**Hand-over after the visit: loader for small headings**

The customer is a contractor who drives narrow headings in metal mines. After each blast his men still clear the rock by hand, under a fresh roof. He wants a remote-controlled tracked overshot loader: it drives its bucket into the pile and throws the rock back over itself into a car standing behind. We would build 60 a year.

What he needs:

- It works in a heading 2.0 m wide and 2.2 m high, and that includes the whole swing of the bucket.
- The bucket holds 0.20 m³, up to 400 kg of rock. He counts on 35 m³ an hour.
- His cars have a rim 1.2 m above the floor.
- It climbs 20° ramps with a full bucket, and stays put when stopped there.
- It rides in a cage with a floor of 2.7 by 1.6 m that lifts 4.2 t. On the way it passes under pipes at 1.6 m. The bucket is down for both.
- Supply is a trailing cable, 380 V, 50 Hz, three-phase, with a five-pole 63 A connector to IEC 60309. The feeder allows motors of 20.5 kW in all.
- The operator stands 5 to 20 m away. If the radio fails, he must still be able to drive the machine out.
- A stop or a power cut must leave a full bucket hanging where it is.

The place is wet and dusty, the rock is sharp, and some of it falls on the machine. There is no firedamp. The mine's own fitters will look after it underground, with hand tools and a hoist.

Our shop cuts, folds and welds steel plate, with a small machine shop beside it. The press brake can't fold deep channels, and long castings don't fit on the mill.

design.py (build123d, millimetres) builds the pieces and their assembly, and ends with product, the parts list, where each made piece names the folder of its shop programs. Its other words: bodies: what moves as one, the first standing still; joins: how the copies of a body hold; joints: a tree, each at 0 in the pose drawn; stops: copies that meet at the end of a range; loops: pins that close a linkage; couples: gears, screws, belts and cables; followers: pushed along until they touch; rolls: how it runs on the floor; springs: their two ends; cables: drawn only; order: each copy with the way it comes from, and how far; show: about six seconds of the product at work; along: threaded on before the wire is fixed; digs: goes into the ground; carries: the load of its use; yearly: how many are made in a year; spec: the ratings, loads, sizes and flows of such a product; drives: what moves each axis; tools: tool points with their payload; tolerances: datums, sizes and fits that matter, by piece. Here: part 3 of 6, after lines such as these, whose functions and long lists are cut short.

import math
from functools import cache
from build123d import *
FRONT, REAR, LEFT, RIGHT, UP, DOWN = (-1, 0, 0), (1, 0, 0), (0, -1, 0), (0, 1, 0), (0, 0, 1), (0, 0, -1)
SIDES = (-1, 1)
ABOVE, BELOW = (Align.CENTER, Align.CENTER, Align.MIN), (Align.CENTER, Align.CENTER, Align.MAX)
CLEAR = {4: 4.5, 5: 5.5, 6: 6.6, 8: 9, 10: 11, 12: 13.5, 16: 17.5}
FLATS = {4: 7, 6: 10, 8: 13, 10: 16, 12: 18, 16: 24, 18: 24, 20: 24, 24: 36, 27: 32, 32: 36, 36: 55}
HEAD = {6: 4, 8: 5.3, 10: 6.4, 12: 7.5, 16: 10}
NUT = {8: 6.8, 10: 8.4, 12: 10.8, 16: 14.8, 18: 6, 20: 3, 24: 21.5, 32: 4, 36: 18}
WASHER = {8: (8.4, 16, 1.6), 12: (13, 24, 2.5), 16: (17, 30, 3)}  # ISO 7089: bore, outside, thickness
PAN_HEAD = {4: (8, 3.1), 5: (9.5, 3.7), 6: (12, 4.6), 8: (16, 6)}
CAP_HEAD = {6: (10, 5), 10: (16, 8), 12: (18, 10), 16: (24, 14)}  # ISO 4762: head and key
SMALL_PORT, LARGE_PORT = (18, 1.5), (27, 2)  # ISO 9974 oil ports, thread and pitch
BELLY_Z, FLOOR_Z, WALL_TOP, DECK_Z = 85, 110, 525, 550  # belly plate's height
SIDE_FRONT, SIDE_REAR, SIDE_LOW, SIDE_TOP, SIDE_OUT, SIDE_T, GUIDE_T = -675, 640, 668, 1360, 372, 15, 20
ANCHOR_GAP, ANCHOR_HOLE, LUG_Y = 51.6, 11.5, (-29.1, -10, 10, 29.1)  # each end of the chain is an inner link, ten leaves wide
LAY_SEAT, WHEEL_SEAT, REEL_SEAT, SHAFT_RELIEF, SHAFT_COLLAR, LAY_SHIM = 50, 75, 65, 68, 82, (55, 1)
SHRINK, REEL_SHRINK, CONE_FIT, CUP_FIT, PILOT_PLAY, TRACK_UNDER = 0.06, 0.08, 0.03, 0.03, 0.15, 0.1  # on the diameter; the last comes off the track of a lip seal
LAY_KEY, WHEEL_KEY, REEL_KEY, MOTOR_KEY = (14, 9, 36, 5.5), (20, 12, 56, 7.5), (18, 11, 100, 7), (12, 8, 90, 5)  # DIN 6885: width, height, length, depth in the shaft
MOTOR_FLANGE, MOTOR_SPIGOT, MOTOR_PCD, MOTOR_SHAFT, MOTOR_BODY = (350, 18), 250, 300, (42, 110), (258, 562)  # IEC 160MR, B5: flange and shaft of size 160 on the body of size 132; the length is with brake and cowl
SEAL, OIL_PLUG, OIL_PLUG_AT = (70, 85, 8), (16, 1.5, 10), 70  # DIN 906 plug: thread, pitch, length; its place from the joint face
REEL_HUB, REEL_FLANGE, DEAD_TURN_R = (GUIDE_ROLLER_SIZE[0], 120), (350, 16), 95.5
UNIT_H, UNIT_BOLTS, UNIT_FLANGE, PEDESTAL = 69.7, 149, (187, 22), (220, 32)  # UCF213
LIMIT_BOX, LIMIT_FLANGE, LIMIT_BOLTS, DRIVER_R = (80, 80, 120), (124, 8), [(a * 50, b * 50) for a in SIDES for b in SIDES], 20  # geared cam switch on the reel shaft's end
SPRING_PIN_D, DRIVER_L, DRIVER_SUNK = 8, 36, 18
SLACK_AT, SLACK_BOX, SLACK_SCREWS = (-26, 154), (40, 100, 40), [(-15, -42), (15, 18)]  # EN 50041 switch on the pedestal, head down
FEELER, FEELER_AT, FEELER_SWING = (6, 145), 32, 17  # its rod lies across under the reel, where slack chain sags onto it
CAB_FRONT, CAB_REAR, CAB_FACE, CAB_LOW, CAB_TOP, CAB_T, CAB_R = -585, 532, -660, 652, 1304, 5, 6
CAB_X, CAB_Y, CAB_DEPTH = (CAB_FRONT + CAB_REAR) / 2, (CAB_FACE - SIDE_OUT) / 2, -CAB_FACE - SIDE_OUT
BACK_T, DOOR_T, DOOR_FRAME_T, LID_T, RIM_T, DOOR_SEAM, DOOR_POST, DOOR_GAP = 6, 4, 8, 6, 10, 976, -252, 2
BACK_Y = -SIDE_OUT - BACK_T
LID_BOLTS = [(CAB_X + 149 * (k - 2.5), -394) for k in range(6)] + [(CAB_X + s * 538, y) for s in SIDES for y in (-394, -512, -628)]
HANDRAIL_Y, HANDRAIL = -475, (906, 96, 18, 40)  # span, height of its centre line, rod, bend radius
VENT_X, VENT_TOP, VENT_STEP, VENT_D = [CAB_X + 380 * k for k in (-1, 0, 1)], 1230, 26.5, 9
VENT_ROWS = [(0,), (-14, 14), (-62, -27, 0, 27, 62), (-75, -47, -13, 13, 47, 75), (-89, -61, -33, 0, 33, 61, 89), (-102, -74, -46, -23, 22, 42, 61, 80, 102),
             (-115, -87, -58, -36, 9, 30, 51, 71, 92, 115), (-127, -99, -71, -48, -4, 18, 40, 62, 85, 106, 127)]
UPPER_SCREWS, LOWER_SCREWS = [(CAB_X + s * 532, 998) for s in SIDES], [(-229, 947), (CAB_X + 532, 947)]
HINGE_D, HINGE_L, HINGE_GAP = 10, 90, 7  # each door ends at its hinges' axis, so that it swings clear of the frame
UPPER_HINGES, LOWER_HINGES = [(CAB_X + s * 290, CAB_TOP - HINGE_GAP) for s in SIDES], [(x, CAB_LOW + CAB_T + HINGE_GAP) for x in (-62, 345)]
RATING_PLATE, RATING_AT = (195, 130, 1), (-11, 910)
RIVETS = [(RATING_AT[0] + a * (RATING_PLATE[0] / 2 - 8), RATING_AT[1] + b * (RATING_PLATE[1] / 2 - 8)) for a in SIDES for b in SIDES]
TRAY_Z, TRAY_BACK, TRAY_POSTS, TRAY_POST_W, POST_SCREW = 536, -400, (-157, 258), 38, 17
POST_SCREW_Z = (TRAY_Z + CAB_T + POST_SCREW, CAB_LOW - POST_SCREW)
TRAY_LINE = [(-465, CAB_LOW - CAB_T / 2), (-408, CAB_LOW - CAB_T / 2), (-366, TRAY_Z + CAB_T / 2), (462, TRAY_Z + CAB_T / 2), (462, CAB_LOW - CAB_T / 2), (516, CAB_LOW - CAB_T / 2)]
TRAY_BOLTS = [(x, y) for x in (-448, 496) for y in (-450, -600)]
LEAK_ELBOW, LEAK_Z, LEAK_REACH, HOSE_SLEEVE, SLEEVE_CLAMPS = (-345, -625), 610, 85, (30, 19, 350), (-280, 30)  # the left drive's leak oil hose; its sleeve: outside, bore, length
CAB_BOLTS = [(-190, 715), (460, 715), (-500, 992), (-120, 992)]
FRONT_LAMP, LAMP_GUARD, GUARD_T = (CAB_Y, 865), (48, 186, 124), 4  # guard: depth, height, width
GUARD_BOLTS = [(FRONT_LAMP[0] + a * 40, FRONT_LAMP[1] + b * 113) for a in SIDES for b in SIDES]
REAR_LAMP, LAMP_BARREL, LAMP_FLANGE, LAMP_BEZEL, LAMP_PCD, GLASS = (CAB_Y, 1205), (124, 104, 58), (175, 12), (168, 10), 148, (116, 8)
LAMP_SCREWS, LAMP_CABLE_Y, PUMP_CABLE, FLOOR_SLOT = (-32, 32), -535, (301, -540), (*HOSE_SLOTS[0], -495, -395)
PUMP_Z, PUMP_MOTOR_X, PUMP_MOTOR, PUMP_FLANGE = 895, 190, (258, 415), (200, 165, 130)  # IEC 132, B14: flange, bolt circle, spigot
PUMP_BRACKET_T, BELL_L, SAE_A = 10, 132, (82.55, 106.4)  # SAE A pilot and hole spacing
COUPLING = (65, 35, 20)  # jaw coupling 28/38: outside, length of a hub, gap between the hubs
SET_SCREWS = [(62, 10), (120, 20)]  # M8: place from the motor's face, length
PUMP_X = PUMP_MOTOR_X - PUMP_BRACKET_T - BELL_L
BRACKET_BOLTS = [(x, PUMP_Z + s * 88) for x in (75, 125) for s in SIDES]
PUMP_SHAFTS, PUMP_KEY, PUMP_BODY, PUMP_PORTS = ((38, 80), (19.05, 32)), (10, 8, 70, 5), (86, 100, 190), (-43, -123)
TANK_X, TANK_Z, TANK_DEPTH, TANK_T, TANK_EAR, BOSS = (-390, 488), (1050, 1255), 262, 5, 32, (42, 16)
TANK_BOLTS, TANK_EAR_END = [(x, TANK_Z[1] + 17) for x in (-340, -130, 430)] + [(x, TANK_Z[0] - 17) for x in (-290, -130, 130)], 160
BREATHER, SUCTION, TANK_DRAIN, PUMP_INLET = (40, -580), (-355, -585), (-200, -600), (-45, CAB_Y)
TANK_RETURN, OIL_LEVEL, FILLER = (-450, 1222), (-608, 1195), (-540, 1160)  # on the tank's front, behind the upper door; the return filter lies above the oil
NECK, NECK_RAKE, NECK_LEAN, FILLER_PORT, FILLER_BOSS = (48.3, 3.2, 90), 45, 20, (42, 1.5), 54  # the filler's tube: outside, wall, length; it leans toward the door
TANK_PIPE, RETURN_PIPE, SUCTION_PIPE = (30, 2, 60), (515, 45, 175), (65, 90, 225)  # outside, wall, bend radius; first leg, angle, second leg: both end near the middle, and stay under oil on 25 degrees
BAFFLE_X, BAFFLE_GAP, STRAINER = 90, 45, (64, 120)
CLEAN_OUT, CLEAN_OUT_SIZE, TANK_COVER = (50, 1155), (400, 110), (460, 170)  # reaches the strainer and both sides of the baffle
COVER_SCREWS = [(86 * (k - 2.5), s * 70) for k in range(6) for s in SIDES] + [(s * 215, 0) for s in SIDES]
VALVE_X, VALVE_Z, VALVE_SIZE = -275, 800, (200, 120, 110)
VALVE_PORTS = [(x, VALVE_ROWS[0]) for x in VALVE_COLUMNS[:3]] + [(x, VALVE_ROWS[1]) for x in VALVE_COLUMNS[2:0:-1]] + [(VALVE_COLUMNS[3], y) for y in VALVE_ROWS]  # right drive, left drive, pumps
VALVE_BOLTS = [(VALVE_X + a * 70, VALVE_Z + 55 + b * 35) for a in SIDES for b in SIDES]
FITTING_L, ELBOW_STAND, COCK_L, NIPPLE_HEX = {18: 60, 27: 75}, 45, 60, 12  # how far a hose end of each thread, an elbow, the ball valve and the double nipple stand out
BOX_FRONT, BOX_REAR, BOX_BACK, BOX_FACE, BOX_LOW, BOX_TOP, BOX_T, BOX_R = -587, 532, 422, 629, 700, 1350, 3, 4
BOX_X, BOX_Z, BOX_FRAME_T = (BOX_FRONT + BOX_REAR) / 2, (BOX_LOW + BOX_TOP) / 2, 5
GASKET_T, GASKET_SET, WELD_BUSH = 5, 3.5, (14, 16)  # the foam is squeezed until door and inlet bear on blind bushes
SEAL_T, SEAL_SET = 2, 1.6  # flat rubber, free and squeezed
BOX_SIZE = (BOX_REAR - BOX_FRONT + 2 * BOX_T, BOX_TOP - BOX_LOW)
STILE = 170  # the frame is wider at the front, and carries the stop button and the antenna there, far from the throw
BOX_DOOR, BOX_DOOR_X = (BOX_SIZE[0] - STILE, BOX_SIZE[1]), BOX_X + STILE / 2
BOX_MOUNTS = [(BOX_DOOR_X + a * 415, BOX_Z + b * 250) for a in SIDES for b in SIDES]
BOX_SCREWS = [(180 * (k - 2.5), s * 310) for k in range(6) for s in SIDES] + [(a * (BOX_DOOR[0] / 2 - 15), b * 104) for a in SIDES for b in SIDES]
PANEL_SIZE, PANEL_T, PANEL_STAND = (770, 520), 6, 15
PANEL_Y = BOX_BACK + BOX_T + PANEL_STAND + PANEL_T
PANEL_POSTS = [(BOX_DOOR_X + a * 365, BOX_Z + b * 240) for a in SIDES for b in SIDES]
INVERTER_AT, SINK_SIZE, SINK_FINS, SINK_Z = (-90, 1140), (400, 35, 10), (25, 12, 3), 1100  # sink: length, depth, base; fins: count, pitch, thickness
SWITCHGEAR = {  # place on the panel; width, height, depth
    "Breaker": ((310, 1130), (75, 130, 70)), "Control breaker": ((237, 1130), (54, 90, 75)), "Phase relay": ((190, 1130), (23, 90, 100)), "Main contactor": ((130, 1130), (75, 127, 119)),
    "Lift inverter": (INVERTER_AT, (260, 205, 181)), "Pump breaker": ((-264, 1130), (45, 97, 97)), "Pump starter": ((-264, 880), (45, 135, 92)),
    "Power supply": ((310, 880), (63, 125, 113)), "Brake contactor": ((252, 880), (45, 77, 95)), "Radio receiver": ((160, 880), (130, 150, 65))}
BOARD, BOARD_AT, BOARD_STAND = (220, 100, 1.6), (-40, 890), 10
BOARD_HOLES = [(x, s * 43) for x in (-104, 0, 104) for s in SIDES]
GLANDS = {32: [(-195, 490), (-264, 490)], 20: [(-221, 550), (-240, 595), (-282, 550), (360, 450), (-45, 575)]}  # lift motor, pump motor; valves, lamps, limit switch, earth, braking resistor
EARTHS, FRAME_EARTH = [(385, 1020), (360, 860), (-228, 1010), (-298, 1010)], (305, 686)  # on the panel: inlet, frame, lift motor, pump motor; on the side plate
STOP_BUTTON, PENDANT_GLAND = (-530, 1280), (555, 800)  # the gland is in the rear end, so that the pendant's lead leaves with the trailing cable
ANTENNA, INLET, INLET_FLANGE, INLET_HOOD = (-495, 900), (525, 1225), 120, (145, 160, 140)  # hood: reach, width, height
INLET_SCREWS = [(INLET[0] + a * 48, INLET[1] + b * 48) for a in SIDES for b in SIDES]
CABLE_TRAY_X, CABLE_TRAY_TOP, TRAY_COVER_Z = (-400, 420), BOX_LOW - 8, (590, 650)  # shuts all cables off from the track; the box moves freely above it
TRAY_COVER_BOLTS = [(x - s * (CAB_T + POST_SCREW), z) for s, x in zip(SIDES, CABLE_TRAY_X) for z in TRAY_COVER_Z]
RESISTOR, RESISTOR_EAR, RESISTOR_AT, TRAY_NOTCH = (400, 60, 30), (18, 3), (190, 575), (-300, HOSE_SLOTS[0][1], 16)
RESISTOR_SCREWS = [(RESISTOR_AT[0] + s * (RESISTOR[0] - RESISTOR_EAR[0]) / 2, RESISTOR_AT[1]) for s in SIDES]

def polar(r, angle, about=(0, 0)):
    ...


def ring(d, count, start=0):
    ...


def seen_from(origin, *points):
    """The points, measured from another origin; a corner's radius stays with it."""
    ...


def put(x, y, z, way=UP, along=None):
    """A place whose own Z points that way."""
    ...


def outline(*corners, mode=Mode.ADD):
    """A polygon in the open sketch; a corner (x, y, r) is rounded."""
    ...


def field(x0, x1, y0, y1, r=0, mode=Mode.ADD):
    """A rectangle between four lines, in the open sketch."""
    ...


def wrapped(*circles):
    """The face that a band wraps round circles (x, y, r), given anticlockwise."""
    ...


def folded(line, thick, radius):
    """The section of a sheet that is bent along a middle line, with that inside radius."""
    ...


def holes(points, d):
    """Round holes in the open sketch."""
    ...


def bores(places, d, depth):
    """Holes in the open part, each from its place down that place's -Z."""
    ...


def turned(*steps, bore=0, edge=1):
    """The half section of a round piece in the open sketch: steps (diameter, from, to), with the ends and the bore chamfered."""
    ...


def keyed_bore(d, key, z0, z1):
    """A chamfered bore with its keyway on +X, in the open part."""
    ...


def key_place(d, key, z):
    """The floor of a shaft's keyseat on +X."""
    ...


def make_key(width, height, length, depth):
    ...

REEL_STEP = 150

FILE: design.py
def make_reel_flange():
    with BuildPart() as flange:
        with BuildSketch():
            Circle(REEL_FLANGE[0] / 2)
            holes([(0, 0)], REEL_STEP + 0.3)
            holes([(DEAD_TURN_R, 0)], ANCHOR_HOLE)
            holes(ring(260, 6, 30), 50)
        extrude(amount=REEL_FLANGE[1])
    return flange.part


@cache
def make_taper_cup(bore, outside, width, cone, cup):
    with BuildPart() as ring_:
        with BuildSketch(Plane.XZ):
            outline((outside / 2, 0, 1.5), (outside / 2, cup), (outside / 2 - 3.5, cup), (outside / 2 - 3.5 - 0.267 * cup, 0))
        revolve(axis=Axis.Z)
    return ring_.part


@cache
def make_taper_cone(bore, outside, width, cone, cup):
    """Inner ring with its rollers, which are drawn as one cone."""
    race = lambda z: (outside / 2 - 3.54 - 0.267 * (cup - z), z)
    with BuildPart() as ring_:
        with BuildSketch(Plane.XZ):
            outline((bore / 2, width - cone), (bore / 2 + 5, width - cone), (bore / 2 + 5, width - cone + 4), race(width - cone + 2), race(cup - 2), (bore / 2 + 8, cup - 1),
                    (bore / 2 + 8, width), (bore / 2, width, 1.5))
        revolve(axis=Axis.Z)
    return ring_.part


@cache
def make_shaft_seal(shaft, seat, width):
    with BuildPart() as seal:
        with BuildSketch(Plane.XZ):
            inside, outside = (shaft - TRACK_UNDER) / 2, seat / 2
            outline((inside + 1, 0), (outside, 0), (outside, width), (outside - 2, width), (outside - 2, 2), (inside + 3, 2), (inside + 3, 7), (inside + 1, 7), (inside, 5.5))
        revolve(axis=Axis.Z)
    return seal.part


def make_bearing_unit_housing():
    with BuildPart() as housing:
        with BuildSketch():
            RectangleRounded(UNIT_FLANGE[0], UNIT_FLANGE[0], 19)
            holes([(a * UNIT_BOLTS / 2, b * UNIT_BOLTS / 2) for a in SIDES for b in SIDES], 19)
        extrude(amount=UNIT_FLANGE[1])
        Cylinder(74, 50, align=ABOVE)
        Cylinder(41.05, 50, align=ABOVE, mode=Mode.SUBTRACT)
        with Locations((0, 0, 30)):
            Cylinder(50.05, 16.1, mode=Mode.SUBTRACT)
    return housing.part


def make_bearing_unit_ring():
    with BuildPart() as insert:
        with BuildSketch(Plane.XZ):
            turned((82, UNIT_H - 65.1, 22), (100, 22, 38), (82, 38, UNIT_H), bore=REEL_SEAT)
        revolve(axis=Axis.Z)
    return insert.part


def make_limit_switch():
    """Its worm gear turns four cams: lower end, landing, slow-down and top."""
    with BuildPart() as switch:
        with BuildSketch():
            RectangleRounded(LIMIT_FLANGE[0], LIMIT_FLANGE[0], 12)
            holes(LIMIT_BOLTS, CLEAR[8])
        extrude(amount=LIMIT_FLANGE[1])
        with BuildSketch():
            RectangleRounded(*LIMIT_BOX[:2], 12)
        extrude(amount=LIMIT_BOX[2])
        Cylinder(6.03, 40, align=ABOVE, mode=Mode.SUBTRACT)
        bores([Pos(0, 0, 30.1)], 20.1, 10.2)
    return switch.part


def make_limit_shaft():
    """Its fork takes the pin in the reel shaft's end."""
    fork = 16 - PEDESTAL[1]
    with BuildPart() as shaft:
        with BuildSketch(Plane.XZ):
            turned((12, fork - 2, 20), (20, 20, 30), (12, 30, 39), edge=0.5)
        revolve(axis=Axis.Z)
        with BuildSketch(Plane.XY.offset(fork)):
            field(-10, DRIVER_R + 8, -10, 10, 3)
            field(DRIVER_R - 7, DRIVER_R + 9, -SPRING_PIN_D / 2 - 0.1, SPRING_PIN_D / 2 + 0.1, mode=Mode.SUBTRACT)
        extrude(amount=-6)
    return shaft.part


FEELER_PIVOT = put(SLACK_BOX[0] / 2, FEELER_AT, SLACK_BOX[2] / 2, REAR, UP)


def make_slack_switch():
    with BuildPart() as switch:
        with BuildSketch():
            RectangleRounded(*SLACK_BOX[:2], 3)
            holes(SLACK_SCREWS, CLEAR[5])
        extrude(amount=SLACK_BOX[2])
        bores([FEELER_PIVOT], 8.05, 20.1)
        bores([FEELER_PIVOT * Pos(0, 0, -9.9)], 14.1, 5.2)
    return switch.part


def make_slack_feeler():
    """The switch's shaft with its rod lever."""
    with BuildPart() as feeler:
        with BuildSketch(Plane.XZ):
            turned((8, -20, -15), (14, -15, -10), (8, -10, 0.5), (18, 0.5, 12), edge=0.5)
        revolve(axis=Axis.Z)
        with Locations(put(0, 0, 6, REAR)):
            Cylinder(FEELER[0] / 2, FEELER[1], align=ABOVE)
    return feeler.part


def induction_motor(body, flange, spigot, shaft, neck, box):
    """A finned motor with fan cowl and terminal box, in the open part; the flange's face is at z = 0 and the box on -X."""
    (d, length), cowl = body, 0.4 * body[0]
    with BuildSketch(Plane.XY.offset(-neck)) as fins:
        Circle(0.43 * d)
        with PolarLocations(0.45 * d, 24):
            Rectangle(0.095 * d, 5)
    extrude(fins.sketch, neck + cowl - length)
    with BuildSketch(Plane.XZ) as ends:
        outline((0, -length), (d / 2, -length, 0.07 * d), (d / 2, cowl - length), (0, cowl - length))
        outline((0, -neck), (0.3 * d, -neck), (0.3 * d, -flange[1]), (flange[0] / 2, -flange[1]), (flange[0] / 2, 0), (spigot / 2 - 0.02, 0), (spigot / 2 - 0.02, 4),
                (spigot / 2 - 12, 4), (spigot / 2 - 12, -0.5), (0, -0.5))
    revolve(ends.sketch, Axis.Z)
    with BuildSketch(Plane.XY.offset(-length)) as grille:
        for r in (0.38, 0.3, 0.22, 0.14):
            Circle(d * (r + 0.02))
            Circle(d * (r - 0.02), mode=Mode.SUBTRACT)
        with PolarLocations(0, 3):
            Rectangle(d, 0.04 * d, mode=Mode.SUBTRACT)
    extrude(grille.sketch, 6, mode=Mode.SUBTRACT)
    with Locations((-0.4 * d, 0, -neck - 0.6 * box[0])):
        Box(box[1] - 0.4 * d, box[0], box[0], align=(Align.MAX, Align.CENTER, Align.CENTER))
    bores([Pos(0, 0, 0)], shaft + 7.1, length - cowl)
    bores([Pos(0, 0, -neck)], 0.55 * d + 1, length - cowl - neck - 19.7)


def motor_rotor(body, shaft, key, neck):
    """Rotor and keyed shaft, in the open part."""
    (d, length), end = body, 0.4 * body[0] - body[1]
    with BuildSketch(Plane.XZ) as half:
        turned((shaft[0] + 7, end + 1, end + 20), (0.55 * d, end + 20, -neck - 0.3), (shaft[0] + 7, -neck - 0.3, 0), (shaft[0] - 0.02, 0, shaft[1]))
    revolve(half.sketch, Axis.Z)
    add(key_place(shaft[0], key, shaft[1] / 2) * make_key(key[0] - 0.02, *key[1:]))


LIFT_NECK, LIFT_BOX, PUMP_NECK, PUMP_BOX = 85, (140, 255), 45, (110, 188)  # terminal box: side, and from the axis to its lid


def make_lift_motor():
    with BuildPart() as motor:
        induction_motor(MOTOR_BODY, MOTOR_FLANGE, MOTOR_SPIGOT, MOTOR_SHAFT[0], LIFT_NECK, LIFT_BOX)
        bores([Pos(x, y, 0) for x, y in ring(MOTOR_PCD, 4, 45)], 18.5, MOTOR_FLANGE[1])
    return motor.part


def make_lift_motor_rotor():
    with BuildPart() as rotor:
        motor_rotor(MOTOR_BODY, MOTOR_SHAFT, MOTOR_KEY, LIFT_NECK)
        bores([Pos(0, 0, MOTOR_SHAFT[1])], 16, 36)
    return rotor.part


# ---------------------------------------------------------------- Hydraulic cabinet

CAB_IN, CAB_FLOOR, DOOR_Y = (CAB_FRONT + CAB_T, CAB_REAR - CAB_T), CAB_LOW + CAB_T, CAB_FACE + DOOR_T
HINGE_OFF, GROMMET = HINGE_D / 2 + 0.5, 30


def make_cabinet_shell():
    with BuildPart() as shell:
        with BuildSketch(Plane.XZ.offset(SIDE_OUT)):
            x0, x1, z = CAB_FRONT + CAB_T / 2, CAB_REAR - CAB_T / 2, CAB_LOW + CAB_T / 2
            folded([(x0, CAB_TOP), (x0, z), (x1, z), (x1, CAB_TOP)], CAB_T, CAB_R)
        extrude(amount=CAB_DEPTH)
        with BuildSketch(Plane.XY.offset(CAB_LOW)):
            field(*FLOOR_SLOT, 8)
            with Locations(PUMP_CABLE):
                Circle(GROMMET / 2)
            with Locations(LEAK_ELBOW):
                Circle(SMALL_PORT[0] / 2 + 0.5)
        extrude(amount=CAB_T, mode=Mode.SUBTRACT)
        bores([Pos(x, y, CAB_FLOOR) for x, y in TRAY_BOLTS], CLEAR[10], CAB_T)
        front, rear = lambda y, z: put(CAB_FRONT, y, z, FRONT), lambda y, z: put(CAB_REAR, y, z, REAR)
        bores([rear(CAB_Y, PUMP_Z)], PUMP_MOTOR[0] + 6, CAB_T)
        bores([front(*p) for p in GUARD_BOLTS], CLEAR[8], CAB_T)
        bores([front(LAMP_CABLE_Y, FRONT_LAMP[1]), rear(*REAR_LAMP)], GROMMET, CAB_T)
        bores([end(y, z + k) for end, (y, z) in ((front, FRONT_LAMP), (rear, REAR_LAMP)) for k in LAMP_SCREWS], CLEAR[6], CAB_T)
    return shell.part


def cabinet_inside():
    """What the shell encloses, in the open sketch."""
    outline((CAB_IN[0], CAB_FLOOR, CAB_R + 1), (CAB_IN[1], CAB_FLOOR, CAB_R + 1), (CAB_IN[1], CAB_TOP), (CAB_IN[0], CAB_TOP))


def make_cabinet_back():
    with BuildPart() as back:
        with BuildSketch():
            cabinet_inside()
            holes(CAB_BOLTS + TANK_BOLTS + BRACKET_BOLTS + VALVE_BOLTS, CLEAR[12])
        extrude(amount=BACK_T)
    return back.part


def make_door_frame():
    with BuildPart() as frame:
        with BuildSketch():
            cabinet_inside()
            x0, x1, low, post = CAB_IN[0] + 35, CAB_IN[1] - 35, CAB_FLOOR + 35, DOOR_POST + 42
            outline((x0, 1280, 8), (x0, DOOR_SEAM + 14, 8), (post, DOOR_SEAM + 14, 8), (post, low, 8), (x1, low, 8), (x1, 1280, 8), mode=Mode.SUBTRACT)
            field(x0, DOOR_POST - 23, low, DOOR_SEAM - 30, 8, Mode.SUBTRACT)
            holes(UPPER_SCREWS + LOWER_SCREWS, 8)
        extrude(amount=DOOR_FRAME_T)
    return frame.part


def make_cabinet_rim():
    with BuildPart() as rim_:
        with BuildSketch():
            field(*CAB_IN, DOOR_Y + DOOR_FRAME_T, BACK_Y)
            field(CAB_IN[0] + 32, CAB_IN[1] - 32, CAB_FACE - 20, BACK_Y - 32, 10, Mode.SUBTRACT)
            holes(LID_BOLTS, 8)
        extrude(amount=RIM_T)
    return rim_.part


def make_cabinet_lid():
    with BuildPart() as lid:
        with BuildSketch():
            field(CAB_FRONT, CAB_REAR, CAB_FACE, -SIDE_OUT, 3)
            holes(LID_BOLTS, CLEAR[8])
        extrude(amount=LID_T)
    return lid.part


def make_handrail():
    span, height, rod, bend = HANDRAIL
    with BuildPart() as rail:
        with BuildLine(Plane.XZ) as path:
            FilletPolyline((-span / 2, 0), (-span / 2, height), (span / 2, height), (span / 2, 0), radius=bend)
        with BuildSketch():
            with Locations((-span / 2, 0)):
                Circle(rod / 2)
        sweep(path=path.line)
    return rail.part


def door(x0, z0, z1, hinges, screws):
    """A door with notches for its hinges, in the open sketch."""
    field(x0, CAB_IN[1] - DOOR_GAP, z0, z1, 5)
    for x, z in hinges:
        way = math.copysign(1, z - DOOR_SEAM)
        field(x - HINGE_L / 2 - 1, x + HINGE_L / 2 + 1, z - way * HINGE_OFF, z + way * 20, mode=Mode.SUBTRACT)
    holes(screws, CLEAR[8])

def make_upper_door():
    with BuildPart() as leaf:
        with BuildSketch():
            door(CAB_IN[0] + DOOR_GAP, DOOR_SEAM + DOOR_GAP / 2, CAB_TOP - HINGE_GAP, UPPER_HINGES, UPPER_SCREWS)
            holes([(x + across, VENT_TOP - VENT_STEP * k) for x in VENT_X for k, row in enumerate(VENT_ROWS) for across in row], VENT_D)
        extrude(amount=DOOR_T)
    return leaf.part


def make_lower_door():
    with BuildPart() as leaf:
        with BuildSketch():
            door(DOOR_POST + DOOR_GAP / 2, CAB_FLOOR + HINGE_GAP, DOOR_SEAM - DOOR_GAP / 2, LOWER_HINGES, LOWER_SCREWS)
            holes(RIVETS, 4.2)
        extrude(amount=DOOR_T)
    return leaf.part


def make_fixed_panel():
    with BuildPart() as panel:
        with BuildSketch():
            x, z = DOOR_POST - DOOR_GAP / 2, DOOR_SEAM - DOOR_GAP / 2
            outline((CAB_IN[0], CAB_FLOOR, CAB_R + 1), (x, CAB_FLOOR), (x, z), (CAB_IN[0], z))
        extrude(amount=DOOR_T)
    return panel.part


def make_rating_plate():
    with BuildPart() as plate:
        with BuildSketch():
            RectangleRounded(*RATING_PLATE[:2], 3)
            holes(seen_from(RATING_AT, *RIVETS), 4.2)
        extrude(amount=RATING_PLATE[2])
    return plate.part


def hinge_barrel(length):
    """Half a bullet hinge with its welding face on +X, in the open part."""
    with BuildSketch() as section:
        Circle(HINGE_D / 2)
        field(0, HINGE_OFF, -0.4 * HINGE_D, 0.4 * HINGE_D)
    extrude(section.sketch, length)


def make_hinge_pin():
    with BuildPart() as half:
        hinge_barrel(-HINGE_L / 2)
        Cylinder(3, 25, align=ABOVE)
    return half.part


def make_hinge_socket():
    with BuildPart() as half:
        hinge_barrel(HINGE_L / 2)
        Cylinder(3.05, 26, align=ABOVE, mode=Mode.SUBTRACT)
    return half.part


def make_hose_tray():
    with BuildPart() as tray:
        with BuildSketch(Plane.XZ.offset(-TRAY_BACK)):
            folded(TRAY_LINE, CAB_T, CAB_R)
        extrude(amount=TRAY_BACK - CAB_FACE)
        bores([Pos(x, y, CAB_LOW) for x, y in TRAY_BOLTS], CLEAR[10], CAB_T)
    return tray.part


def make_tray_post():
    with BuildPart() as post:
        with BuildSketch():
            field(-TRAY_POST_W / 2, TRAY_POST_W / 2, TRAY_Z + CAB_T, CAB_LOW)
            holes([(0, z) for z in POST_SCREW_Z], CLEAR[8])
        extrude(amount=BACK_T)
    return post.part


def make_tray_block():
    with BuildPart() as block:
        with BuildSketch():
            field(-TRAY_POST_W / 2, TRAY_POST_W / 2, -POST_SCREW, 14)
            holes([(0, 0)], 8)
        extrude(amount=RIM_T)
    return block.part


def make_lamp_guard():
    depth, height, width = LAMP_GUARD
    with BuildPart() as guard:
        with BuildSketch(Plane.YZ.offset(-width / 2)):
            foot, side, top = GUARD_T / 2, (height - GUARD_T) / 2, depth - GUARD_T / 2
            folded([(-side - 36, foot), (-side, foot), (-side, top), (side, top), (side, foot), (side + 36, foot)], GUARD_T, GUARD_T)
        extrude(amount=width)
        with BuildSketch(Plane.XY.offset(depth)):
            with GridLocations(1, 48, 1, 3):
                RectangleRounded(width - 36, 40, 6)  # windows
        extrude(amount=-GUARD_T, mode=Mode.SUBTRACT)
        bores([Pos(x, y, GUARD_T) for x, y in seen_from(FRONT_LAMP, *GUARD_BOLTS)], CLEAR[8], GUARD_T)
    return guard.part


def make_guard_cheek():
    with BuildPart() as cheek:
        with BuildSketch():
            half, top = LAMP_GUARD[1] / 2 - GUARD_T, LAMP_GUARD[0] - GUARD_T
            outline((-half, 0), (half, 0), (half, top, GUARD_T + 1), (-half, top, GUARD_T + 1))
        extrude(amount=GUARD_T)
    return cheek.part


def make_work_lamp():
    with BuildPart() as lamp:
        with BuildSketch():
            RectangleRounded(100, 150, 10)
        extrude(amount=38)
        fillet(lamp.edges().group_by(Axis.Z)[-1], 4)
        bores([put(0, y, 0, DOWN) for y in LAMP_SCREWS], 6, 14)
    return lamp.part


LAMP_L, LAMP_BASE, LAMP_WAY = LAMP_BARREL[2] + LAMP_FLANGE[1], 6, 24


def make_lamp_cup():
    with BuildPart() as cup:
        with BuildSketch(Plane.XZ):
            turned((LAMP_BARREL[0], 0, LAMP_BARREL[2]), (LAMP_FLANGE[0], LAMP_BARREL[2], LAMP_L))
        revolve(axis=Axis.Z)
        mouth = [Pos(0, 0, LAMP_L)]
        bores(mouth, LAMP_BARREL[1], LAMP_L - LAMP_BASE)
        bores(mouth, GLASS[0] + 1, GLASS[1] + SEAL_SET)
        bores(mouth, LAMP_WAY, LAMP_L)
        bores([Pos(0, y, LAMP_BASE) for y in LAMP_SCREWS], CLEAR[6], LAMP_BASE)
        bores([Pos(x, y, LAMP_L) for x, y in ring(LAMP_PCD, 6)], 6, LAMP_FLANGE[1])
    return cup.part


def make_lamp_bezel():
    with BuildPart() as bezel:
        with BuildSketch():
            Circle(LAMP_BEZEL[0] / 2)
            holes([(0, 0)], LAMP_BARREL[1])
            holes(ring(LAMP_PCD, 6), CLEAR[6])
        extrude(amount=LAMP_BEZEL[1])
    return bezel.part


def make_lamp_glass():
    with BuildPart() as glass:
        Cylinder(GLASS[0] / 2, GLASS[1], align=ABOVE)
    return glass.part


def make_lamp_module():
    with BuildPart() as module:
        Cylinder(47, 40, align=ABOVE)
        bores([put(0, y, 0, DOWN) for y in LAMP_SCREWS], 6, 12)
    return module.part


# ---------------------------------------------------------------- Tank, pump set and valves

TANK_BACK, TANK_FACE = BACK_Y - TANK_T, BACK_Y - TANK_DEPTH
TANK_BOSSES = [put(*BREATHER, TANK_Z[1]), *[put(x, y, TANK_Z[0], DOWN) for x, y in (SUCTION, TANK_DRAIN)], *[put(TANK_X[0], y, z, FRONT, DOWN) for y, z in (TANK_RETURN, OIL_LEVEL)],
               put(SUCTION[0] + SUCTION_PIPE[2], SUCTION[1], TANK_Z[0] + TANK_T + SUCTION_PIPE[0], REAR)]
TANK_WINDOW = put(CLEAN_OUT[0], TANK_FACE, CLEAN_OUT[1], LEFT)


def make_tank_shell():
    with BuildPart() as shell:
        with BuildSketch(Plane.YZ.offset(TANK_X[0])):
            low, face = TANK_Z[0] + TANK_T / 2, TANK_FACE + TANK_T / 2
            folded([(TANK_BACK, low), (face, low), (face, TANK_Z[1] - TANK_T)], TANK_T, TANK_T)
        extrude(amount=TANK_X[1] - TANK_X[0])
        bores(TANK_BOSSES[1:3], LARGE_PORT[0] + 1, TANK_T)
        with BuildSketch(Plane(TANK_WINDOW)):
            RectangleRounded(*CLEAN_OUT_SIZE, 15)
        extrude(amount=-TANK_T, mode=Mode.SUBTRACT)
        bores([TANK_WINDOW * Pos(x, y) for x, y in COVER_SCREWS], WELD_BUSH[0] + 0.2, TANK_T)
    return shell.part


def make_tank_top():
    with BuildPart() as top:
        with BuildSketch():
            field(*TANK_X, TANK_FACE, TANK_BACK)
            holes([BREATHER], LARGE_PORT[0] + 1)
        extrude(amount=TANK_T)
    return top.part


def make_tank_back():
    with BuildPart() as back:
        with BuildSketch():
            (x0, x1), low, high = TANK_X, TANK_Z[0] - TANK_EAR, TANK_Z[1] + TANK_EAR
            outline((x0, low, 8), (TANK_EAR_END, low, 8), (TANK_EAR_END, TANK_Z[0] - 6, 8), (x1, TANK_Z[0] - 6), (x1, high, 8), (x0, high, 8))
            holes(TANK_BOLTS, CLEAR[12])
        extrude(amount=TANK_T)
    return back.part


def tank_end(ports):
    with BuildPart() as end:
        with BuildSketch():
            low, high, face = TANK_Z[0] + TANK_T, TANK_Z[1] - TANK_T, TANK_FACE + TANK_T
            outline((TANK_BACK, low), (TANK_BACK, high), (face, high), (face, low, TANK_T + 0.2))
            for port, d in ports:
                holes([port], d)
        extrude(amount=TANK_T)
    return end.part


def make_tank_end():
    return tank_end([])


def make_tank_front():
    return tank_end([(TANK_RETURN, LARGE_PORT[0] + 1), (OIL_LEVEL, LARGE_PORT[0] + 1), (FILLER, NECK[0] - 2 * NECK[1])])


def tank_boss(outside, thread):
    with BuildPart() as boss:
        with BuildSketch(Plane.XZ):
            turned((outside, 0, BOSS[1]), bore=thread)
        revolve(axis=Axis.Z)
    return boss.part


def make_tank_boss():
    """M27 x 2."""
    return tank_boss(BOSS[0], LARGE_PORT[0])


def make_filler_boss():
    """M42 x 1.5."""
    return tank_boss(FILLER_BOSS, FILLER_PORT[0])


def make_filler_neck():
    """From the middle of its mitre."""
    outside, wall, length = NECK
    with BuildPart() as neck:
        Cylinder(outside / 2, 2 * length)
        Cylinder(outside / 2 - wall, 2 * length, mode=Mode.SUBTRACT)
        split(bisect_by=Plane.XY.rotated((0, -NECK_RAKE, 0)))
    return neck.part


def tank_pipe(first, angle, second):
    """Along Z, and bent toward X."""
    outside, wall, bend = TANK_PIPE
    with BuildPart() as pipe:
        with BuildLine(Plane.XZ) as path:
            FilletPolyline((0, 0), (0, first), polar(second, 90 - angle, (0, first)), radius=bend)
        with BuildSketch():
            Circle(outside / 2)
            holes([(0, 0)], outside - 2 * wall)
        sweep(path=path.line)
    return pipe.part


def make_return_pipe():
    """Lets the oil out behind the baffle, 95 under its level."""
    return tank_pipe(*RETURN_PIPE)


def make_suction_pipe():
    return tank_pipe(*SUCTION_PIPE)


def make_tank_baffle():
    """Carries the return pipe; the oil goes round its outer edge."""
    with BuildPart() as baffle:
        with BuildSketch():
            field(TANK_FACE + TANK_T + BAFFLE_GAP, TANK_BACK, TANK_Z[0] + TANK_T, TANK_RETURN[1])
            holes([TANK_RETURN], TANK_PIPE[0])
        extrude(amount=TANK_T)
    return baffle.part


def make_tank_cover():
    with BuildPart() as cover:
        with BuildSketch():
            RectangleRounded(*TANK_COVER, 12)
            holes(COVER_SCREWS, CLEAR[6])
        extrude(amount=TANK_T)
    return cover.part


def make_tank_gasket():
    """Squeezed until the cover bears on its blind bushes."""
    with BuildPart() as gasket:
        with BuildSketch():
            RectangleRounded(*TANK_COVER, 12)
            RectangleRounded(*CLEAN_OUT_SIZE, 15, mode=Mode.SUBTRACT)
            holes(COVER_SCREWS, WELD_BUSH[0] + 0.2)
        extrude(amount=SEAL_T)
    return gasket.part


def make_pump_bracket():
    half, reach = 110, BACK_Y - CAB_Y
    with BuildPart() as bracket:
        with BuildSketch(Plane.XY.offset(-half)):
            mid = PUMP_BRACKET_T / 2
            folded([(-140, reach - mid), (-mid, reach - mid), (-mid, -105)], PUMP_BRACKET_T, 12)
        extrude(amount=2 * half)
        bores([put(0, 0, 0, REAR)], PUMP_FLANGE[2] + 0.3, PUMP_BRACKET_T)
        bores([put(0, y, z, REAR) for y, z in ring(PUMP_FLANGE[1], 4, 45)], CLEAR[10], PUMP_BRACKET_T)
        bores([put(x, reach, z, RIGHT) for x, z in seen_from((PUMP_MOTOR_X, PUMP_Z), *BRACKET_BOLTS)], CLEAR[12], PUMP_BRACKET_T)
    return bracket.part


def make_pump_motor():
    with BuildPart() as motor:
        induction_motor(PUMP_MOTOR, (PUMP_FLANGE[0], 24), PUMP_FLANGE[2], PUMP_SHAFTS[0][0], PUMP_NECK, PUMP_BOX)
        bores([Pos(x, y, 0) for x, y in ring(PUMP_FLANGE[1], 4, 45)], 10, 20)
    return motor.part


def make_pump_motor_rotor():
    with BuildPart() as rotor:
        motor_rotor(PUMP_MOTOR, PUMP_SHAFTS[0], PUMP_KEY, PUMP_NECK)
    return rotor.part


BELL_FLANGE_T, PUMP_FLANGE_T, PUMP_SHAFT_KEY = 14, 12, (4.76, 4.76, 22, 2.6)


def make_bell_housing():
    with BuildPart() as bell:
        with BuildSketch(Plane.XZ):
            turned((PUMP_FLANGE[2], -4, 0), (PUMP_FLANGE[0], 0, BELL_FLANGE_T), (136, BELL_FLANGE_T, BELL_L), bore=SAE_A[0] + 0.05)
        revolve(axis=Axis.Z)
        bores([Pos(0, 0, BELL_L - 25)], 118, BELL_L)
        bores([Pos(x, y, BELL_FLANGE_T) for x, y in ring(PUMP_FLANGE[1], 4, 45)], CLEAR[10], BELL_FLANGE_T)
        bores([Pos(x, y, BELL_L) for x, y in ring(SAE_A[1], 2, 90)], 10, 22)
    return bell.part


def set_screw_places():
    """The top of each hub's set screw, which bears on the key."""
    return [put(d / 2 - key[3] + key[1] + length, 0, z, REAR) for (d, _), key, (z, length) in zip(PUMP_SHAFTS, (PUMP_KEY, PUMP_SHAFT_KEY), SET_SCREWS)]


def make_coupling():
    """In the motor's frame; its first hub ends with the motor's shaft."""
    (outside, hub, gap), (motor, end), pump = COUPLING, PUMP_SHAFTS[0], PUMP_SHAFTS[1][0]
    with BuildPart() as coupling:
        with BuildSketch(Plane.XZ):
            turned((outside, end - hub, end), (outside - 2, end, end + gap), (outside, end + gap, end + gap + hub))
        revolve(axis=Axis.Z)
        keyed_bore(motor, PUMP_KEY, end - hub, end)
        keyed_bore(pump, PUMP_SHAFT_KEY, end + gap, end + gap + hub)
        bores([put(outside / 2, 0, z, REAR) for z, _ in SET_SCREWS], 8, outside / 2)
    return coupling.part


PUMP_SUCTION = put(0, PUMP_BODY[1] / 2, PUMP_INLET[0] - PUMP_X, RIGHT)
PUMP_OUTLETS = [put(0, -PUMP_BODY[1] / 2, z, LEFT) for z in PUMP_PORTS]


def make_gear_pump():
    with BuildPart() as pump:
        with BuildSketch():
            RectangleRounded(*PUMP_BODY[:2], 14)
        extrude(amount=-PUMP_BODY[2])
        with BuildSketch():
            add(wrapped((SAE_A[1] / 2, 0, 12), (0, 0, 48), (-SAE_A[1] / 2, 0, 12), (0, 0, 48)))
            holes(ring(SAE_A[1], 2), CLEAR[10])
        extrude(amount=-PUMP_FLANGE_T)
        Cylinder(SAE_A[0] / 2, 6, align=ABOVE)
        bores([Pos(0, 0, 6)], PUMP_SHAFTS[1][0] + 0.1, 46)
        bores([Pos(0, 0, -15)], 40.1, 15.2)
        bores([PUMP_SUCTION], LARGE_PORT[0], 18)
        bores(PUMP_OUTLETS, SMALL_PORT[0], 14)
    return pump.part


def make_pump_shaft():
    d, length = PUMP_SHAFTS[1]
    with BuildPart() as shaft:
        with BuildSketch(Plane.XZ):
            turned((d - 0.02, -39, -30.1), (40, -30.1, -15.1), (d - 0.02, -15.1, length), edge=0.5)
        revolve(axis=Axis.Z)
        add(Rot(0, 0, 90) * key_place(d, PUMP_SHAFT_KEY, length - 12) * make_key(PUMP_SHAFT_KEY[0] - 0.02, *PUMP_SHAFT_KEY[1:]))
    return shaft.part


VALVE_TOP = VALVE_Z + VALVE_SIZE[2]
VALVE_OUTLETS = [put(x, y, VALVE_Z, DOWN) for x, y in VALVE_PORTS] + [put(LEAK_ELBOW[0], BACK_Y - VALVE_SIZE[1], VALVE_Z + 35, LEFT)]
VALVE_RETURN = put(VALVE_X - VALVE_SIZE[0] / 2, TANK_RETURN[0], VALVE_Z + 35, FRONT)
FILTER_HEAD = (56, 76, 80)
FILTER_PORTS = [put(0, 0, 0, DOWN), put(0, 0, FILTER_HEAD[2])]


def make_valve_bank():
    """A manifold with relief valves, and two size 6 solenoid valves under one terminal box."""
    middle = BACK_Y - VALVE_SIZE[1] / 2
    with BuildPart() as bank:
        with Locations((VALVE_X, middle, VALVE_Z)):
            Box(*VALVE_SIZE, align=ABOVE)
        with Locations(*[(VALVE_X, middle + s * 29, VALVE_TOP + 25) for s in SIDES]):
            Box(70, 46, 50)
            Cylinder(22, 200, rotation=(0, 90, 0))
        with Locations((VALVE_X, middle, VALVE_TOP + 50)):
            Box(90, 104, 40, align=ABOVE)
        bores(VALVE_OUTLETS, SMALL_PORT[0], 14)
        bores([VALVE_RETURN], LARGE_PORT[0], 18)
        bores([put(x, BACK_Y, z, RIGHT) for x, z in VALVE_BOLTS], 12, 17)
    return bank.part


def make_return_filter():
    """Its ports lie along Z, and its can hangs on +X."""
    with BuildPart() as filter_:
        Box(*FILTER_HEAD, align=ABOVE)
        with Locations(put(FILTER_HEAD[0] / 2, 0, FILTER_HEAD[2] / 2, REAR)):
            Cylinder(48, 150, align=ABOVE)
        fillet(filter_.edges().group_by(Axis.X)[-1], 12)
        bores(FILTER_PORTS, LARGE_PORT[0], 18)
    return filter_.part


def stud(d, pitch, body, length):
    """A fitting's male stud, hexagon and round body, in the open part."""
    hexagon(d, 9)
    with BuildSketch(Plane.XZ) as half:
        turned((d, -6 * pitch - 3, 0), (body, 0, length))
    revolve(half.sketch, Axis.Z)


@cache
def make_hose_end(d, pitch):
    """A male stud, with the hose's swivel nut and crimped ferrule."""
    with BuildPart() as end:
        stud(d, pitch, FLATS[d] - 2, FITTING_L[d])
        with BuildSketch(Plane.XY.offset(14)):
            RegularPolygon(FLATS[d] / 2, 6, major_radius=False)
        extrude(amount=15)
        Cylinder(0.28 * d, 3 * FITTING_L[d], mode=Mode.SUBTRACT)
    return end.part


ELBOW_ARM = put(0, 0, ELBOW_STAND, REAR)


def make_hose_elbow():
    """The same with a right angle, which is locked where it points along the hose."""
    d = LARGE_PORT[0]
    with BuildPart() as elbow:
        stud(*LARGE_PORT, d, ELBOW_STAND)
        with Locations(ELBOW_ARM):
            Box(FLATS[d], FLATS[d], FLATS[d])
            Cylinder(FLATS[d] / 2 - 1, FITTING_L[d], align=ABOVE)
        bores([ELBOW_ARM * Pos(0, 0, FITTING_L[d])], 0.56 * d, FITTING_L[d] + 9)
        bores([Pos(0, 0, ELBOW_STAND)], 0.52 * d, 2 * ELBOW_STAND)
    return elbow.part


def make_suction_valve():
    """Shuts the tank off for work on pump and hoses; it is wired open in service."""
    with BuildPart() as valve:
        stud(*LARGE_PORT, 30, 14)
        with Locations((0, 0, 12)):
            Cylinder(20, COCK_L - 12, align=ABOVE)
        with Locations(put(0, 0, 28, FRONT)):
            Cylinder(6, 34, align=ABOVE)
        with Locations((-35, 0, 20)):
            Box(3, 16, 95, align=ABOVE)
        bores([Pos(0, 0, COCK_L)], LARGE_PORT[0], 18)
        bores([Pos(0, 0, COCK_L)], 19, 2 * COCK_L)
    return valve.part


def make_double_nipple():
    with BuildPart() as nipple:
        hexagon(LARGE_PORT[0], NIPPLE_HEX)
        with BuildSketch(Plane.XZ):
            turned((LARGE_PORT[0], -15, NIPPLE_HEX + 15))
        revolve(axis=Axis.Z)
        Cylinder(8, 6 * NIPPLE_HEX, mode=Mode.SUBTRACT)
    return nipple.part


def make_sight_glass():
    with BuildPart() as glass:
        stud(*LARGE_PORT, 28, 11)
        bores([Pos(0, 0, 11)], 20, 3)
    return glass.part


def make_leak_elbow():
    """From the cabinet floor's underside, with Z down."""
    drop, d = CAB_LOW - LEAK_Z, SMALL_PORT[0]
    with BuildPart() as elbow:
        hexagon(d, 7)
        shank(d, 40)
        with BuildLine(Plane.XZ) as way:
            FilletPolyline((0, 0), (0, drop), (LEAK_REACH - 30, drop), radius=26)
        with BuildSketch() as tube:
            Circle(6)
            Circle(4.5, mode=Mode.SUBTRACT)
        sweep(tube.sketch, way.line)
        bores([Pos(0, 0, 7)], 8, 47)
        with Locations(put(LEAK_REACH, 0, drop, REAR)):
            Cylinder((HOSE_SLEEVE[1] + 0.5) / 2, 35, align=BELOW)  # the ferrule, on which the sleeve sits tight
            Cylinder(4, 35, align=BELOW, mode=Mode.SUBTRACT)
    return elbow.part


def make_hose_sleeve():
    outside, bore, length = HOSE_SLEEVE
    with BuildPart() as sleeve:
        Cylinder(outside / 2, length, align=ABOVE)
        Cylinder(bore / 2, length, align=ABOVE, mode=Mode.SUBTRACT)
    return sleeve.part


def make_hose_clamp():
    r = HOSE_SLEEVE[0] / 2
    with BuildPart() as clamp:
        Cylinder(r + 0.8, 9)
        with Locations((0, r + 4.6, 0)):
            Cylinder(4.4, 24, rotation=(0, 90, 0))
        Cylinder(r, 9, mode=Mode.SUBTRACT)
    return clamp.part


def make_tank_cap(d):
    with BuildPart() as cap:
        with BuildSketch(Plane.XZ):
            turned((d, -14, 0), (56, 0, 16), edge=2)
        revolve(axis=Axis.Z)
    return cap.part


def make_suction_strainer():
    with BuildPart() as strainer:
        stud(*LARGE_PORT, 30, 14)
        with BuildSketch(Plane.XZ):
            turned((STRAINER[0], 12, STRAINER[1]), edge=2)
        revolve(axis=Axis.Z)
        bores([Pos(0, 0, STRAINER[1] - 2)], 19, 2 * STRAINER[1])
    return strainer.part


# ---------------------------------------------------------------- Switch box

BOX_OUTSIDE = BOX_FACE + BOX_FRAME_T + GASKET_SET + BOX_T
DEVICE_EAR, STANDOFF_PILOT = (14, 4), 10


def device_screws(name):
    (x, z), (width, height, depth) = SWITCHGEAR[name]
    return [(x + a * (width / 2 - 16), z + s * (height + DEVICE_EAR[0]) / 2) for a in (SIDES if width > 200 else [0]) for s in SIDES]


PANEL_GEAR = [name for name in SWITCHGEAR if name != "Lift inverter"]
DEVICE_SCREWS, INVERTER_SCREWS = [spot for name in PANEL_GEAR for spot in device_screws(name)], device_screws("Lift inverter")
BOARD_POSTS = [(BOARD_AT[0] + x, BOARD_AT[1] + z) for x, z in BOARD_HOLES]


def make_switch_box():
    with BuildPart() as box:
        with BuildSketch(Plane.YZ.offset(BOX_FRONT)):
            low, high, back = BOX_LOW + BOX_T / 2, BOX_TOP - BOX_T / 2, BOX_BACK + BOX_T / 2
            folded([(BOX_FACE, low), (back, low), (back, high), (BOX_FACE, high)], BOX_T, BOX_R)
        extrude(amount=BOX_REAR - BOX_FRONT)
        bores([put(x, BOX_BACK, z, LEFT) for x, z in BOX_MOUNTS], CLEAR[12], BOX_T)
        bores([put(x, BOX_BACK, z, LEFT) for x, z in PANEL_POSTS], STANDOFF_PILOT + 0.2, BOX_T)
        bores([put(x, BOX_BACK, z, LEFT) for x, z in INVERTER_SCREWS], CLEAR[5], BOX_T)
        for d, spots in GLANDS.items():
            bores([put(x, y, BOX_LOW, DOWN) for x, y in spots], d + 0.3, BOX_T)
    return box.part


def box_section():
    outline((BOX_BACK, BOX_LOW, BOX_R + BOX_T), (BOX_FACE, BOX_LOW), (BOX_FACE, BOX_TOP), (BOX_BACK, BOX_TOP, BOX_R + BOX_T))


def make_box_end():
    with BuildPart() as end:
        with BuildSketch():
            box_section()
        extrude(amount=BOX_T)
    return end.part


def make_control_end():
    with BuildPart() as end:
        with BuildSketch():
            box_section()
            holes([INLET], 72)
            holes([PENDANT_GLAND], 20.3)
            holes(INLET_SCREWS, WELD_BUSH[0] + 0.2)
        extrude(amount=BOX_T)
    return end.part


def make_inlet_hood():
    """Keeps falling rock off the inlet and its connector, which hangs down under it."""
    reach, width, height = INLET_HOOD
    with BuildPart() as hood:
        with BuildSketch():
            side, low = (width - CAB_T) / 2, width / 2 - height
            folded([(-side, low), (-side, side), (side, side), (side, low)], CAB_T, CAB_R)
        extrude(amount=reach, dir=UP)
    return hood.part


def make_cable_tray():
    """Welded to the right deck cheek, whose hose slots open into it."""
    with BuildPart() as tray:
        with BuildSketch(Plane.XZ.offset(-BOX_FACE)):
            x0, x1, z = CABLE_TRAY_X[0] + CAB_T / 2, CABLE_TRAY_X[1] - CAB_T / 2, DECK_Z + CAB_T / 2
            folded([(x0, CABLE_TRAY_TOP), (x0, z), (x1, z), (x1, CABLE_TRAY_TOP)], CAB_T, CAB_R)
        extrude(amount=BOX_FACE - SIDE_OUT)
        with BuildSketch(Plane.XY.offset(DECK_Z)):
            field(*TRAY_NOTCH[:2], SIDE_OUT - TRAY_NOTCH[2], SIDE_OUT + TRAY_NOTCH[2], CAB_T)  # where the cables turn down into the slot
        extrude(amount=CAB_T, mode=Mode.SUBTRACT)
        bores([Pos(x, y, DECK_Z + CAB_T) for x, y in RESISTOR_SCREWS], 5, CAB_T)
    return tray.part


def make_tray_cover():
    """Its slots air the braking resistor."""
    with BuildPart() as cover:
        with BuildSketch():
            field(*CABLE_TRAY_X, DECK_Z, CABLE_TRAY_TOP, CAB_R + CAB_T)
            holes(TRAY_COVER_BOLTS, CLEAR[8])
            with Locations((RESISTOR_AT[0], sum(TRAY_COVER_Z) / 2)):
                with GridLocations(24, 1, 15, 1):
                    SlotOverall(100, 8, rotation=90, mode=Mode.SUBTRACT)
        extrude(amount=CAB_T)
    return cover.part


def make_braking_resistor():
    length, width, height = RESISTOR
    with BuildPart() as resistor:
        with BuildSketch():
            Rectangle(length, width)
            holes(seen_from(RESISTOR_AT, *RESISTOR_SCREWS), CLEAR[5])
        extrude(amount=RESISTOR_EAR[1])
        Box(length - 2 * RESISTOR_EAR[0], width, height, align=ABOVE)
    return resistor.part


def door_window():
    """In the open sketch, with the holes for the bushes round it."""
    RectangleRounded(BOX_DOOR[0] - 60, BOX_DOOR[1] - 60, 10, mode=Mode.SUBTRACT)
    holes(BOX_SCREWS, WELD_BUSH[0] + 0.2)


def on_door(*points):
    """Points of the side view, seen from the door's middle with Y down."""
    return [(x - BOX_DOOR_X, BOX_Z - z) for x, z in points]


def make_box_frame():
    with BuildPart() as frame:
        with BuildSketch():
            with Locations((-STILE / 2, 0)):
                RectangleRounded(*BOX_SIZE, 3)
            door_window()
            holes(on_door(STOP_BUTTON), 22.3)
            holes(on_door(ANTENNA), CLEAR[12])
        extrude(amount=BOX_FRAME_T)
    return frame.part


def make_box_gasket():
    with BuildPart() as gasket:
        with BuildSketch():
            RectangleRounded(*BOX_DOOR, 3)
            door_window()
        extrude(amount=GASKET_T)
    return gasket.part


def make_box_door():
    with BuildPart() as leaf:
        with BuildSketch():
            RectangleRounded(*BOX_DOOR, 3)
            holes(BOX_SCREWS, CLEAR[6])
            holes(on_door(SWITCHGEAR["Breaker"][0]), 22.3)
        extrude(amount=BOX_T)
    return leaf.part


def make_mounting_panel():
    with BuildPart() as panel:
        with BuildSketch():
            with Locations((BOX_DOOR_X, BOX_Z)):
                RectangleRounded(*PANEL_SIZE, 5)
            holes(PANEL_POSTS, CLEAR[6])
            holes(EARTHS, 6)
            holes(DEVICE_SCREWS, 5)
            holes(BOARD_POSTS, 4)
            width, height, _ = SWITCHGEAR["Lift inverter"][1]
            with Locations(INVERTER_AT):
                RectangleRounded(width + 6, height + 2 * DEVICE_EAR[0] + 6, 4, mode=Mode.SUBTRACT)
        extrude(amount=PANEL_T)
    return panel.part


def sink_profile():
    """The corners of the extrusion: across, and out from the box's wall."""
    (_, depth, base), (count, pitch, thick) = SINK_SIZE, SINK_FINS
    fins = [((k - (count - 1) / 2) * pitch + s * thick / 2, -out) for k in range(count) for s, out in ((-1, base), (-1, depth), (1, depth), (1, base))]
    return [(fins[0][0], 0), *fins[1:-1], (fins[-1][0], 0)]


SINK_THREADS = [put(x, 0, z, RIGHT) for x, z in seen_from((INVERTER_AT[0], SINK_Z), *INVERTER_SCREWS)]


def make_heat_sink():
    """Its fins stand upright in the gap between switch box and side plate."""
    with BuildPart() as sink:
        with BuildSketch():
            outline(*sink_profile())
        extrude(amount=SINK_SIZE[0] / 2, both=True)
        bores(SINK_THREADS, 5, SINK_SIZE[2])
    return sink.part


def make_switchgear(name):
    width, height, depth = SWITCHGEAR[name][1]
    with BuildPart() as device:
        with BuildSketch():
            Rectangle(width, height + 2 * DEVICE_EAR[0])
            holes(seen_from(SWITCHGEAR[name][0], *device_screws(name)), CLEAR[5])
        extrude(amount=DEVICE_EAR[1])
        Box(width, height, 0.8 * depth, align=ABOVE)
        Box(width, 45, depth, align=ABOVE)
    return device.part


def make_breaker():
    """With the square shaft of its door handle."""
    with BuildPart() as breaker:
        add(make_switchgear("Breaker"))
        Box(6, 6, BOX_OUTSIDE - BOX_T - 20 - PANEL_Y, align=ABOVE)
    return breaker.part


def make_handle_coupling():
    """Holds the handle in the door, and lets go of the shaft only when the breaker is off."""
    with BuildPart() as coupling:
        Cylinder(16, 40, align=BELOW)
        Cylinder(11, 12, align=BELOW, mode=Mode.SUBTRACT)
        Box(6.2, 6.2, 40, align=BELOW, mode=Mode.SUBTRACT)
        with Locations((0, 0, -40)):
            Cone(12, 0, 12, align=ABOVE, mode=Mode.SUBTRACT)
    return coupling.part


def make_relay_board():
    with BuildPart() as board:
        with BuildSketch():
            Rectangle(*BOARD[:2])
            holes(BOARD_HOLES, 4.3)
        extrude(amount=BOARD[2])
    return board.part


def make_rubber_mount():
    height = BOX_BACK - SIDE_OUT
    with BuildPart() as mount:
        Cylinder(37.5, height, align=ABOVE)
        bores([put(0, 0, 0, DOWN), put(0, 0, height)], 12, 15)
    return mount.part


@cache
def make_operator(head, rise):
    """The front half of a 22 mm button or handle."""
    with BuildPart() as operator:
        with BuildSketch(Plane.XZ):
            turned((22, -14, 0), (29.5, 0, 11), (20, 11, (11 + rise) / 2), (head, (11 + rise) / 2, rise), edge=0.4)
        revolve(axis=Axis.Z)
    return operator.part


@cache
def make_contact_block():
    """With the ring that holds the operator in the wall."""
    with BuildPart() as block:
        with Locations((0, 0, -BOX_FRAME_T)):
            Cylinder(14.5, 12, align=BELOW)
            Cylinder(11, 12, align=BELOW, mode=Mode.SUBTRACT)
        with Locations((0, 0, -BOX_FRAME_T - 12)):
            Box(30, 40, 37, align=BELOW)
    return block.part


def make_grommet():
    with BuildPart() as grommet:
        with BuildSketch(Plane.XZ):
            turned((GROMMET + 7, -3, 0), (GROMMET, 0, CAB_T), (GROMMET + 7, CAB_T, CAB_T + 3), bore=17)
        revolve(axis=Axis.Z)
    return grommet.part


def make_lamp_grommet():
    with BuildPart() as grommet:
        with BuildSketch(Plane.XZ):
            turned((GROMMET + 7, -CAB_T - 3, -CAB_T), (GROMMET, -CAB_T, 0), bore=22, edge=0.5)
        revolve(axis=Axis.Z)
    return grommet.part


def make_slot_edging():
    x0, x1, y0, y1 = FLOOR_SLOT
    with BuildPart() as edging:
        for z, thick, out in ((CAB_LOW - 2, 2, 8), (CAB_LOW, CAB_T, 0), (CAB_FLOOR, 2, 8)):
            with BuildSketch(Plane.XY.offset(z)):
                field(x0 - out, x1 + out, y0 - out, y1 + out, 8 + out)
                field(x0 + 2, x1 - 2, y0 + 2, y1 - 2, 6, Mode.SUBTRACT)
            extrude(amount=thick)
    return edging.part


LOCK_WASHER_T, EARTH_LUG_T, EARTH_LUG_L = 0.7, 1.2, 28


def make_lock_washer():
    with BuildPart() as washer:
        with BuildSketch():
            Circle(5.5)
            holes([(0, 0)], 6.4)
        extrude(amount=LOCK_WASHER_T)
    return washer.part


def make_earth_lug():
    with BuildPart() as lug:
        with BuildSketch():
            add(wrapped((0, 0, 6.5), (14, 0, 3.5)))
            holes([(0, 0)], 6.4)
        extrude(amount=EARTH_LUG_T)
        with Locations(put(12, 0, 3.5, REAR)):
            Cylinder(3.6, EARTH_LUG_L - 12, align=ABOVE)
    return lug.part


def make_antenna():
    with BuildPart() as antenna:
        with BuildSketch(Plane.XZ):
            outline((0, -18), (6, -18), (6, 0), (40, 0), (40, 22, 14), (0, 22))
        revolve(axis=Axis.Z)
    return antenna.part


@cache
def make_sealing_washer(bore, outside):
    with BuildPart() as seal:
        with BuildSketch():
            Circle(outside / 2)
            holes([(0, 0)], bore)
        extrude(amount=SEAL_T)
    return seal.part


def make_inlet_gasket():
    with BuildPart() as gasket:
        with BuildSketch():
            RectangleRounded(INLET_FLANGE, INLET_FLANGE, 6)
            holes([(0, 0)], 72)
            holes(seen_from(INLET, *INLET_SCREWS), WELD_BUSH[0] + 0.2)
        extrude(amount=GASKET_T)
    return gasket.part

def make_power_inlet():
    """Angled; its mouth points down."""
    mouth = put(0, -130, 75, LEFT)
    with BuildPart() as inlet:
        with BuildSketch():
            RectangleRounded(INLET_FLANGE, INLET_FLANGE, 6)
            holes(seen_from(INLET, *INLET_SCREWS), CLEAR[6])
        extrude(amount=DEVICE_EAR[1])
        Cylinder(35, 30, align=BELOW)
        with BuildSketch():
            RectangleRounded(84, 84, 24)
        extrude(amount=120)
        with Locations(mouth):
            Cylinder(40, 120, align=BELOW)
        bores([mouth], 70, 67)
        with Locations(*[mouth * Pos(x, y, -67) for x, y in ring(36.5, 5)]):
            Cylinder(4, 55, align=ABOVE)
    return inlet.part


# ---------------------------------------------------------------- Standard parts

def hexagon(d, height):
    """The hexagon that goes with a thread, with its corners chamfered, in the open part."""
    r = FLATS[d] / 2
    with BuildSketch() as flats:
        RegularPolygon(r, 6, major_radius=False)
    extrude(flats.sketch, height)
    with BuildSketch(Plane.XZ) as corners:
        outline((0, 0), (1.2 * r, 0), (1.2 * r, height - 0.115 * r), (r - 0.1, height), (0, height))
    revolve(corners.sketch, Axis.Z, mode=Mode.INTERSECT)


def shank(d, length):
    """In the open part, from z = 0 down."""
    with BuildSketch(Plane.XZ) as half:
        outline((0, 0), (d / 2, 0), (d / 2, 0.6 - length), (d / 2 - 0.6, -length), (0, -length))
    revolve(half.sketch, Axis.Z)


def socket(flats, z, depth):
    with BuildSketch(Plane.XY.offset(z)) as key:
        RegularPolygon(flats / 2, 6, major_radius=False)
    extrude(key.sketch, -depth, mode=Mode.SUBTRACT)


@cache
def make_hex_bolt(d, length):
    with BuildPart() as bolt:
        hexagon(d, HEAD[d])
        shank(d, length)
    return bolt.part


@cache
def make_nut(d):
    with BuildPart() as nut:
        hexagon(d, NUT[d])
        Cylinder(d / 2, NUT[d], align=ABOVE, mode=Mode.SUBTRACT)
    return nut.part


@cache
def make_lock_nut(d):
    with BuildPart() as nut:
        hexagon(d, NUT[d])
        Cylinder(0.46 * FLATS[d], NUT[d] + 0.3 * d, align=ABOVE)
        Cylinder(d / 2, NUT[d] + 0.3 * d, align=ABOVE, mode=Mode.SUBTRACT)
    return nut.part


@cache
def make_washer(d):
    bore, outside, thick = WASHER[d]
    with BuildPart() as washer:
        with BuildSketch():
            Circle(outside / 2)
            holes([(0, 0)], bore)
        extrude(amount=thick)
    return washer.part


@cache
def make_cap_screw(d, length):
    across, key = CAP_HEAD[d]
    with BuildPart() as screw:
        Cylinder(across / 2, d, align=ABOVE)
        shank(d, length)
        socket(key, d, 0.55 * d)
    return screw.part


@cache
def make_pan_screw(d, length):
    across, high = PAN_HEAD[d]
    with BuildPart() as screw:
        Cylinder(across / 2, high, align=ABOVE)
        fillet(screw.edges().group_by(Axis.Z)[-1], 0.52 * high)
        shank(d, length)
        with Locations((0, 0, high)):
            with PolarLocations(0, 2, angular_range=180):
                Box(d, 0.2 * d, 0.5 * high, align=BELOW, mode=Mode.SUBTRACT)
    return screw.part


@cache
def make_countersunk_screw(d, length):
    with BuildPart() as screw:
        Cone(d / 2, 1.12 * d, 0.62 * d, align=BELOW)
        shank(d, length)
        socket(2 * d / 3, 0, 0.36 * d)
    return screw.part


@cache
def make_screw_plug(d):
    with BuildPart() as plug:
        Cylinder(d / 2 + 2.5, 4, align=ABOVE)
        shank(d, 14)
        socket(d // 4 * 2, 4, 7.5)
    return plug.part


def make_set_screw(d, length):
    with BuildPart() as screw:
        shank(d, length)
        socket(d / 2, 0, 0.55 * d)
    return screw.part


def make_taper_plug():
    with BuildPart() as plug:
        shank(OIL_PLUG[0], OIL_PLUG[2])
        socket(8, 0, 5)
    return plug.part


def make_breather_plug():
    with BuildPart() as plug:
        hexagon(OIL_PLUG[0], 7)
        Cylinder(10, 18, align=ABOVE)
        shank(OIL_PLUG[0], OIL_PLUG[2] + 1)
    return plug.part
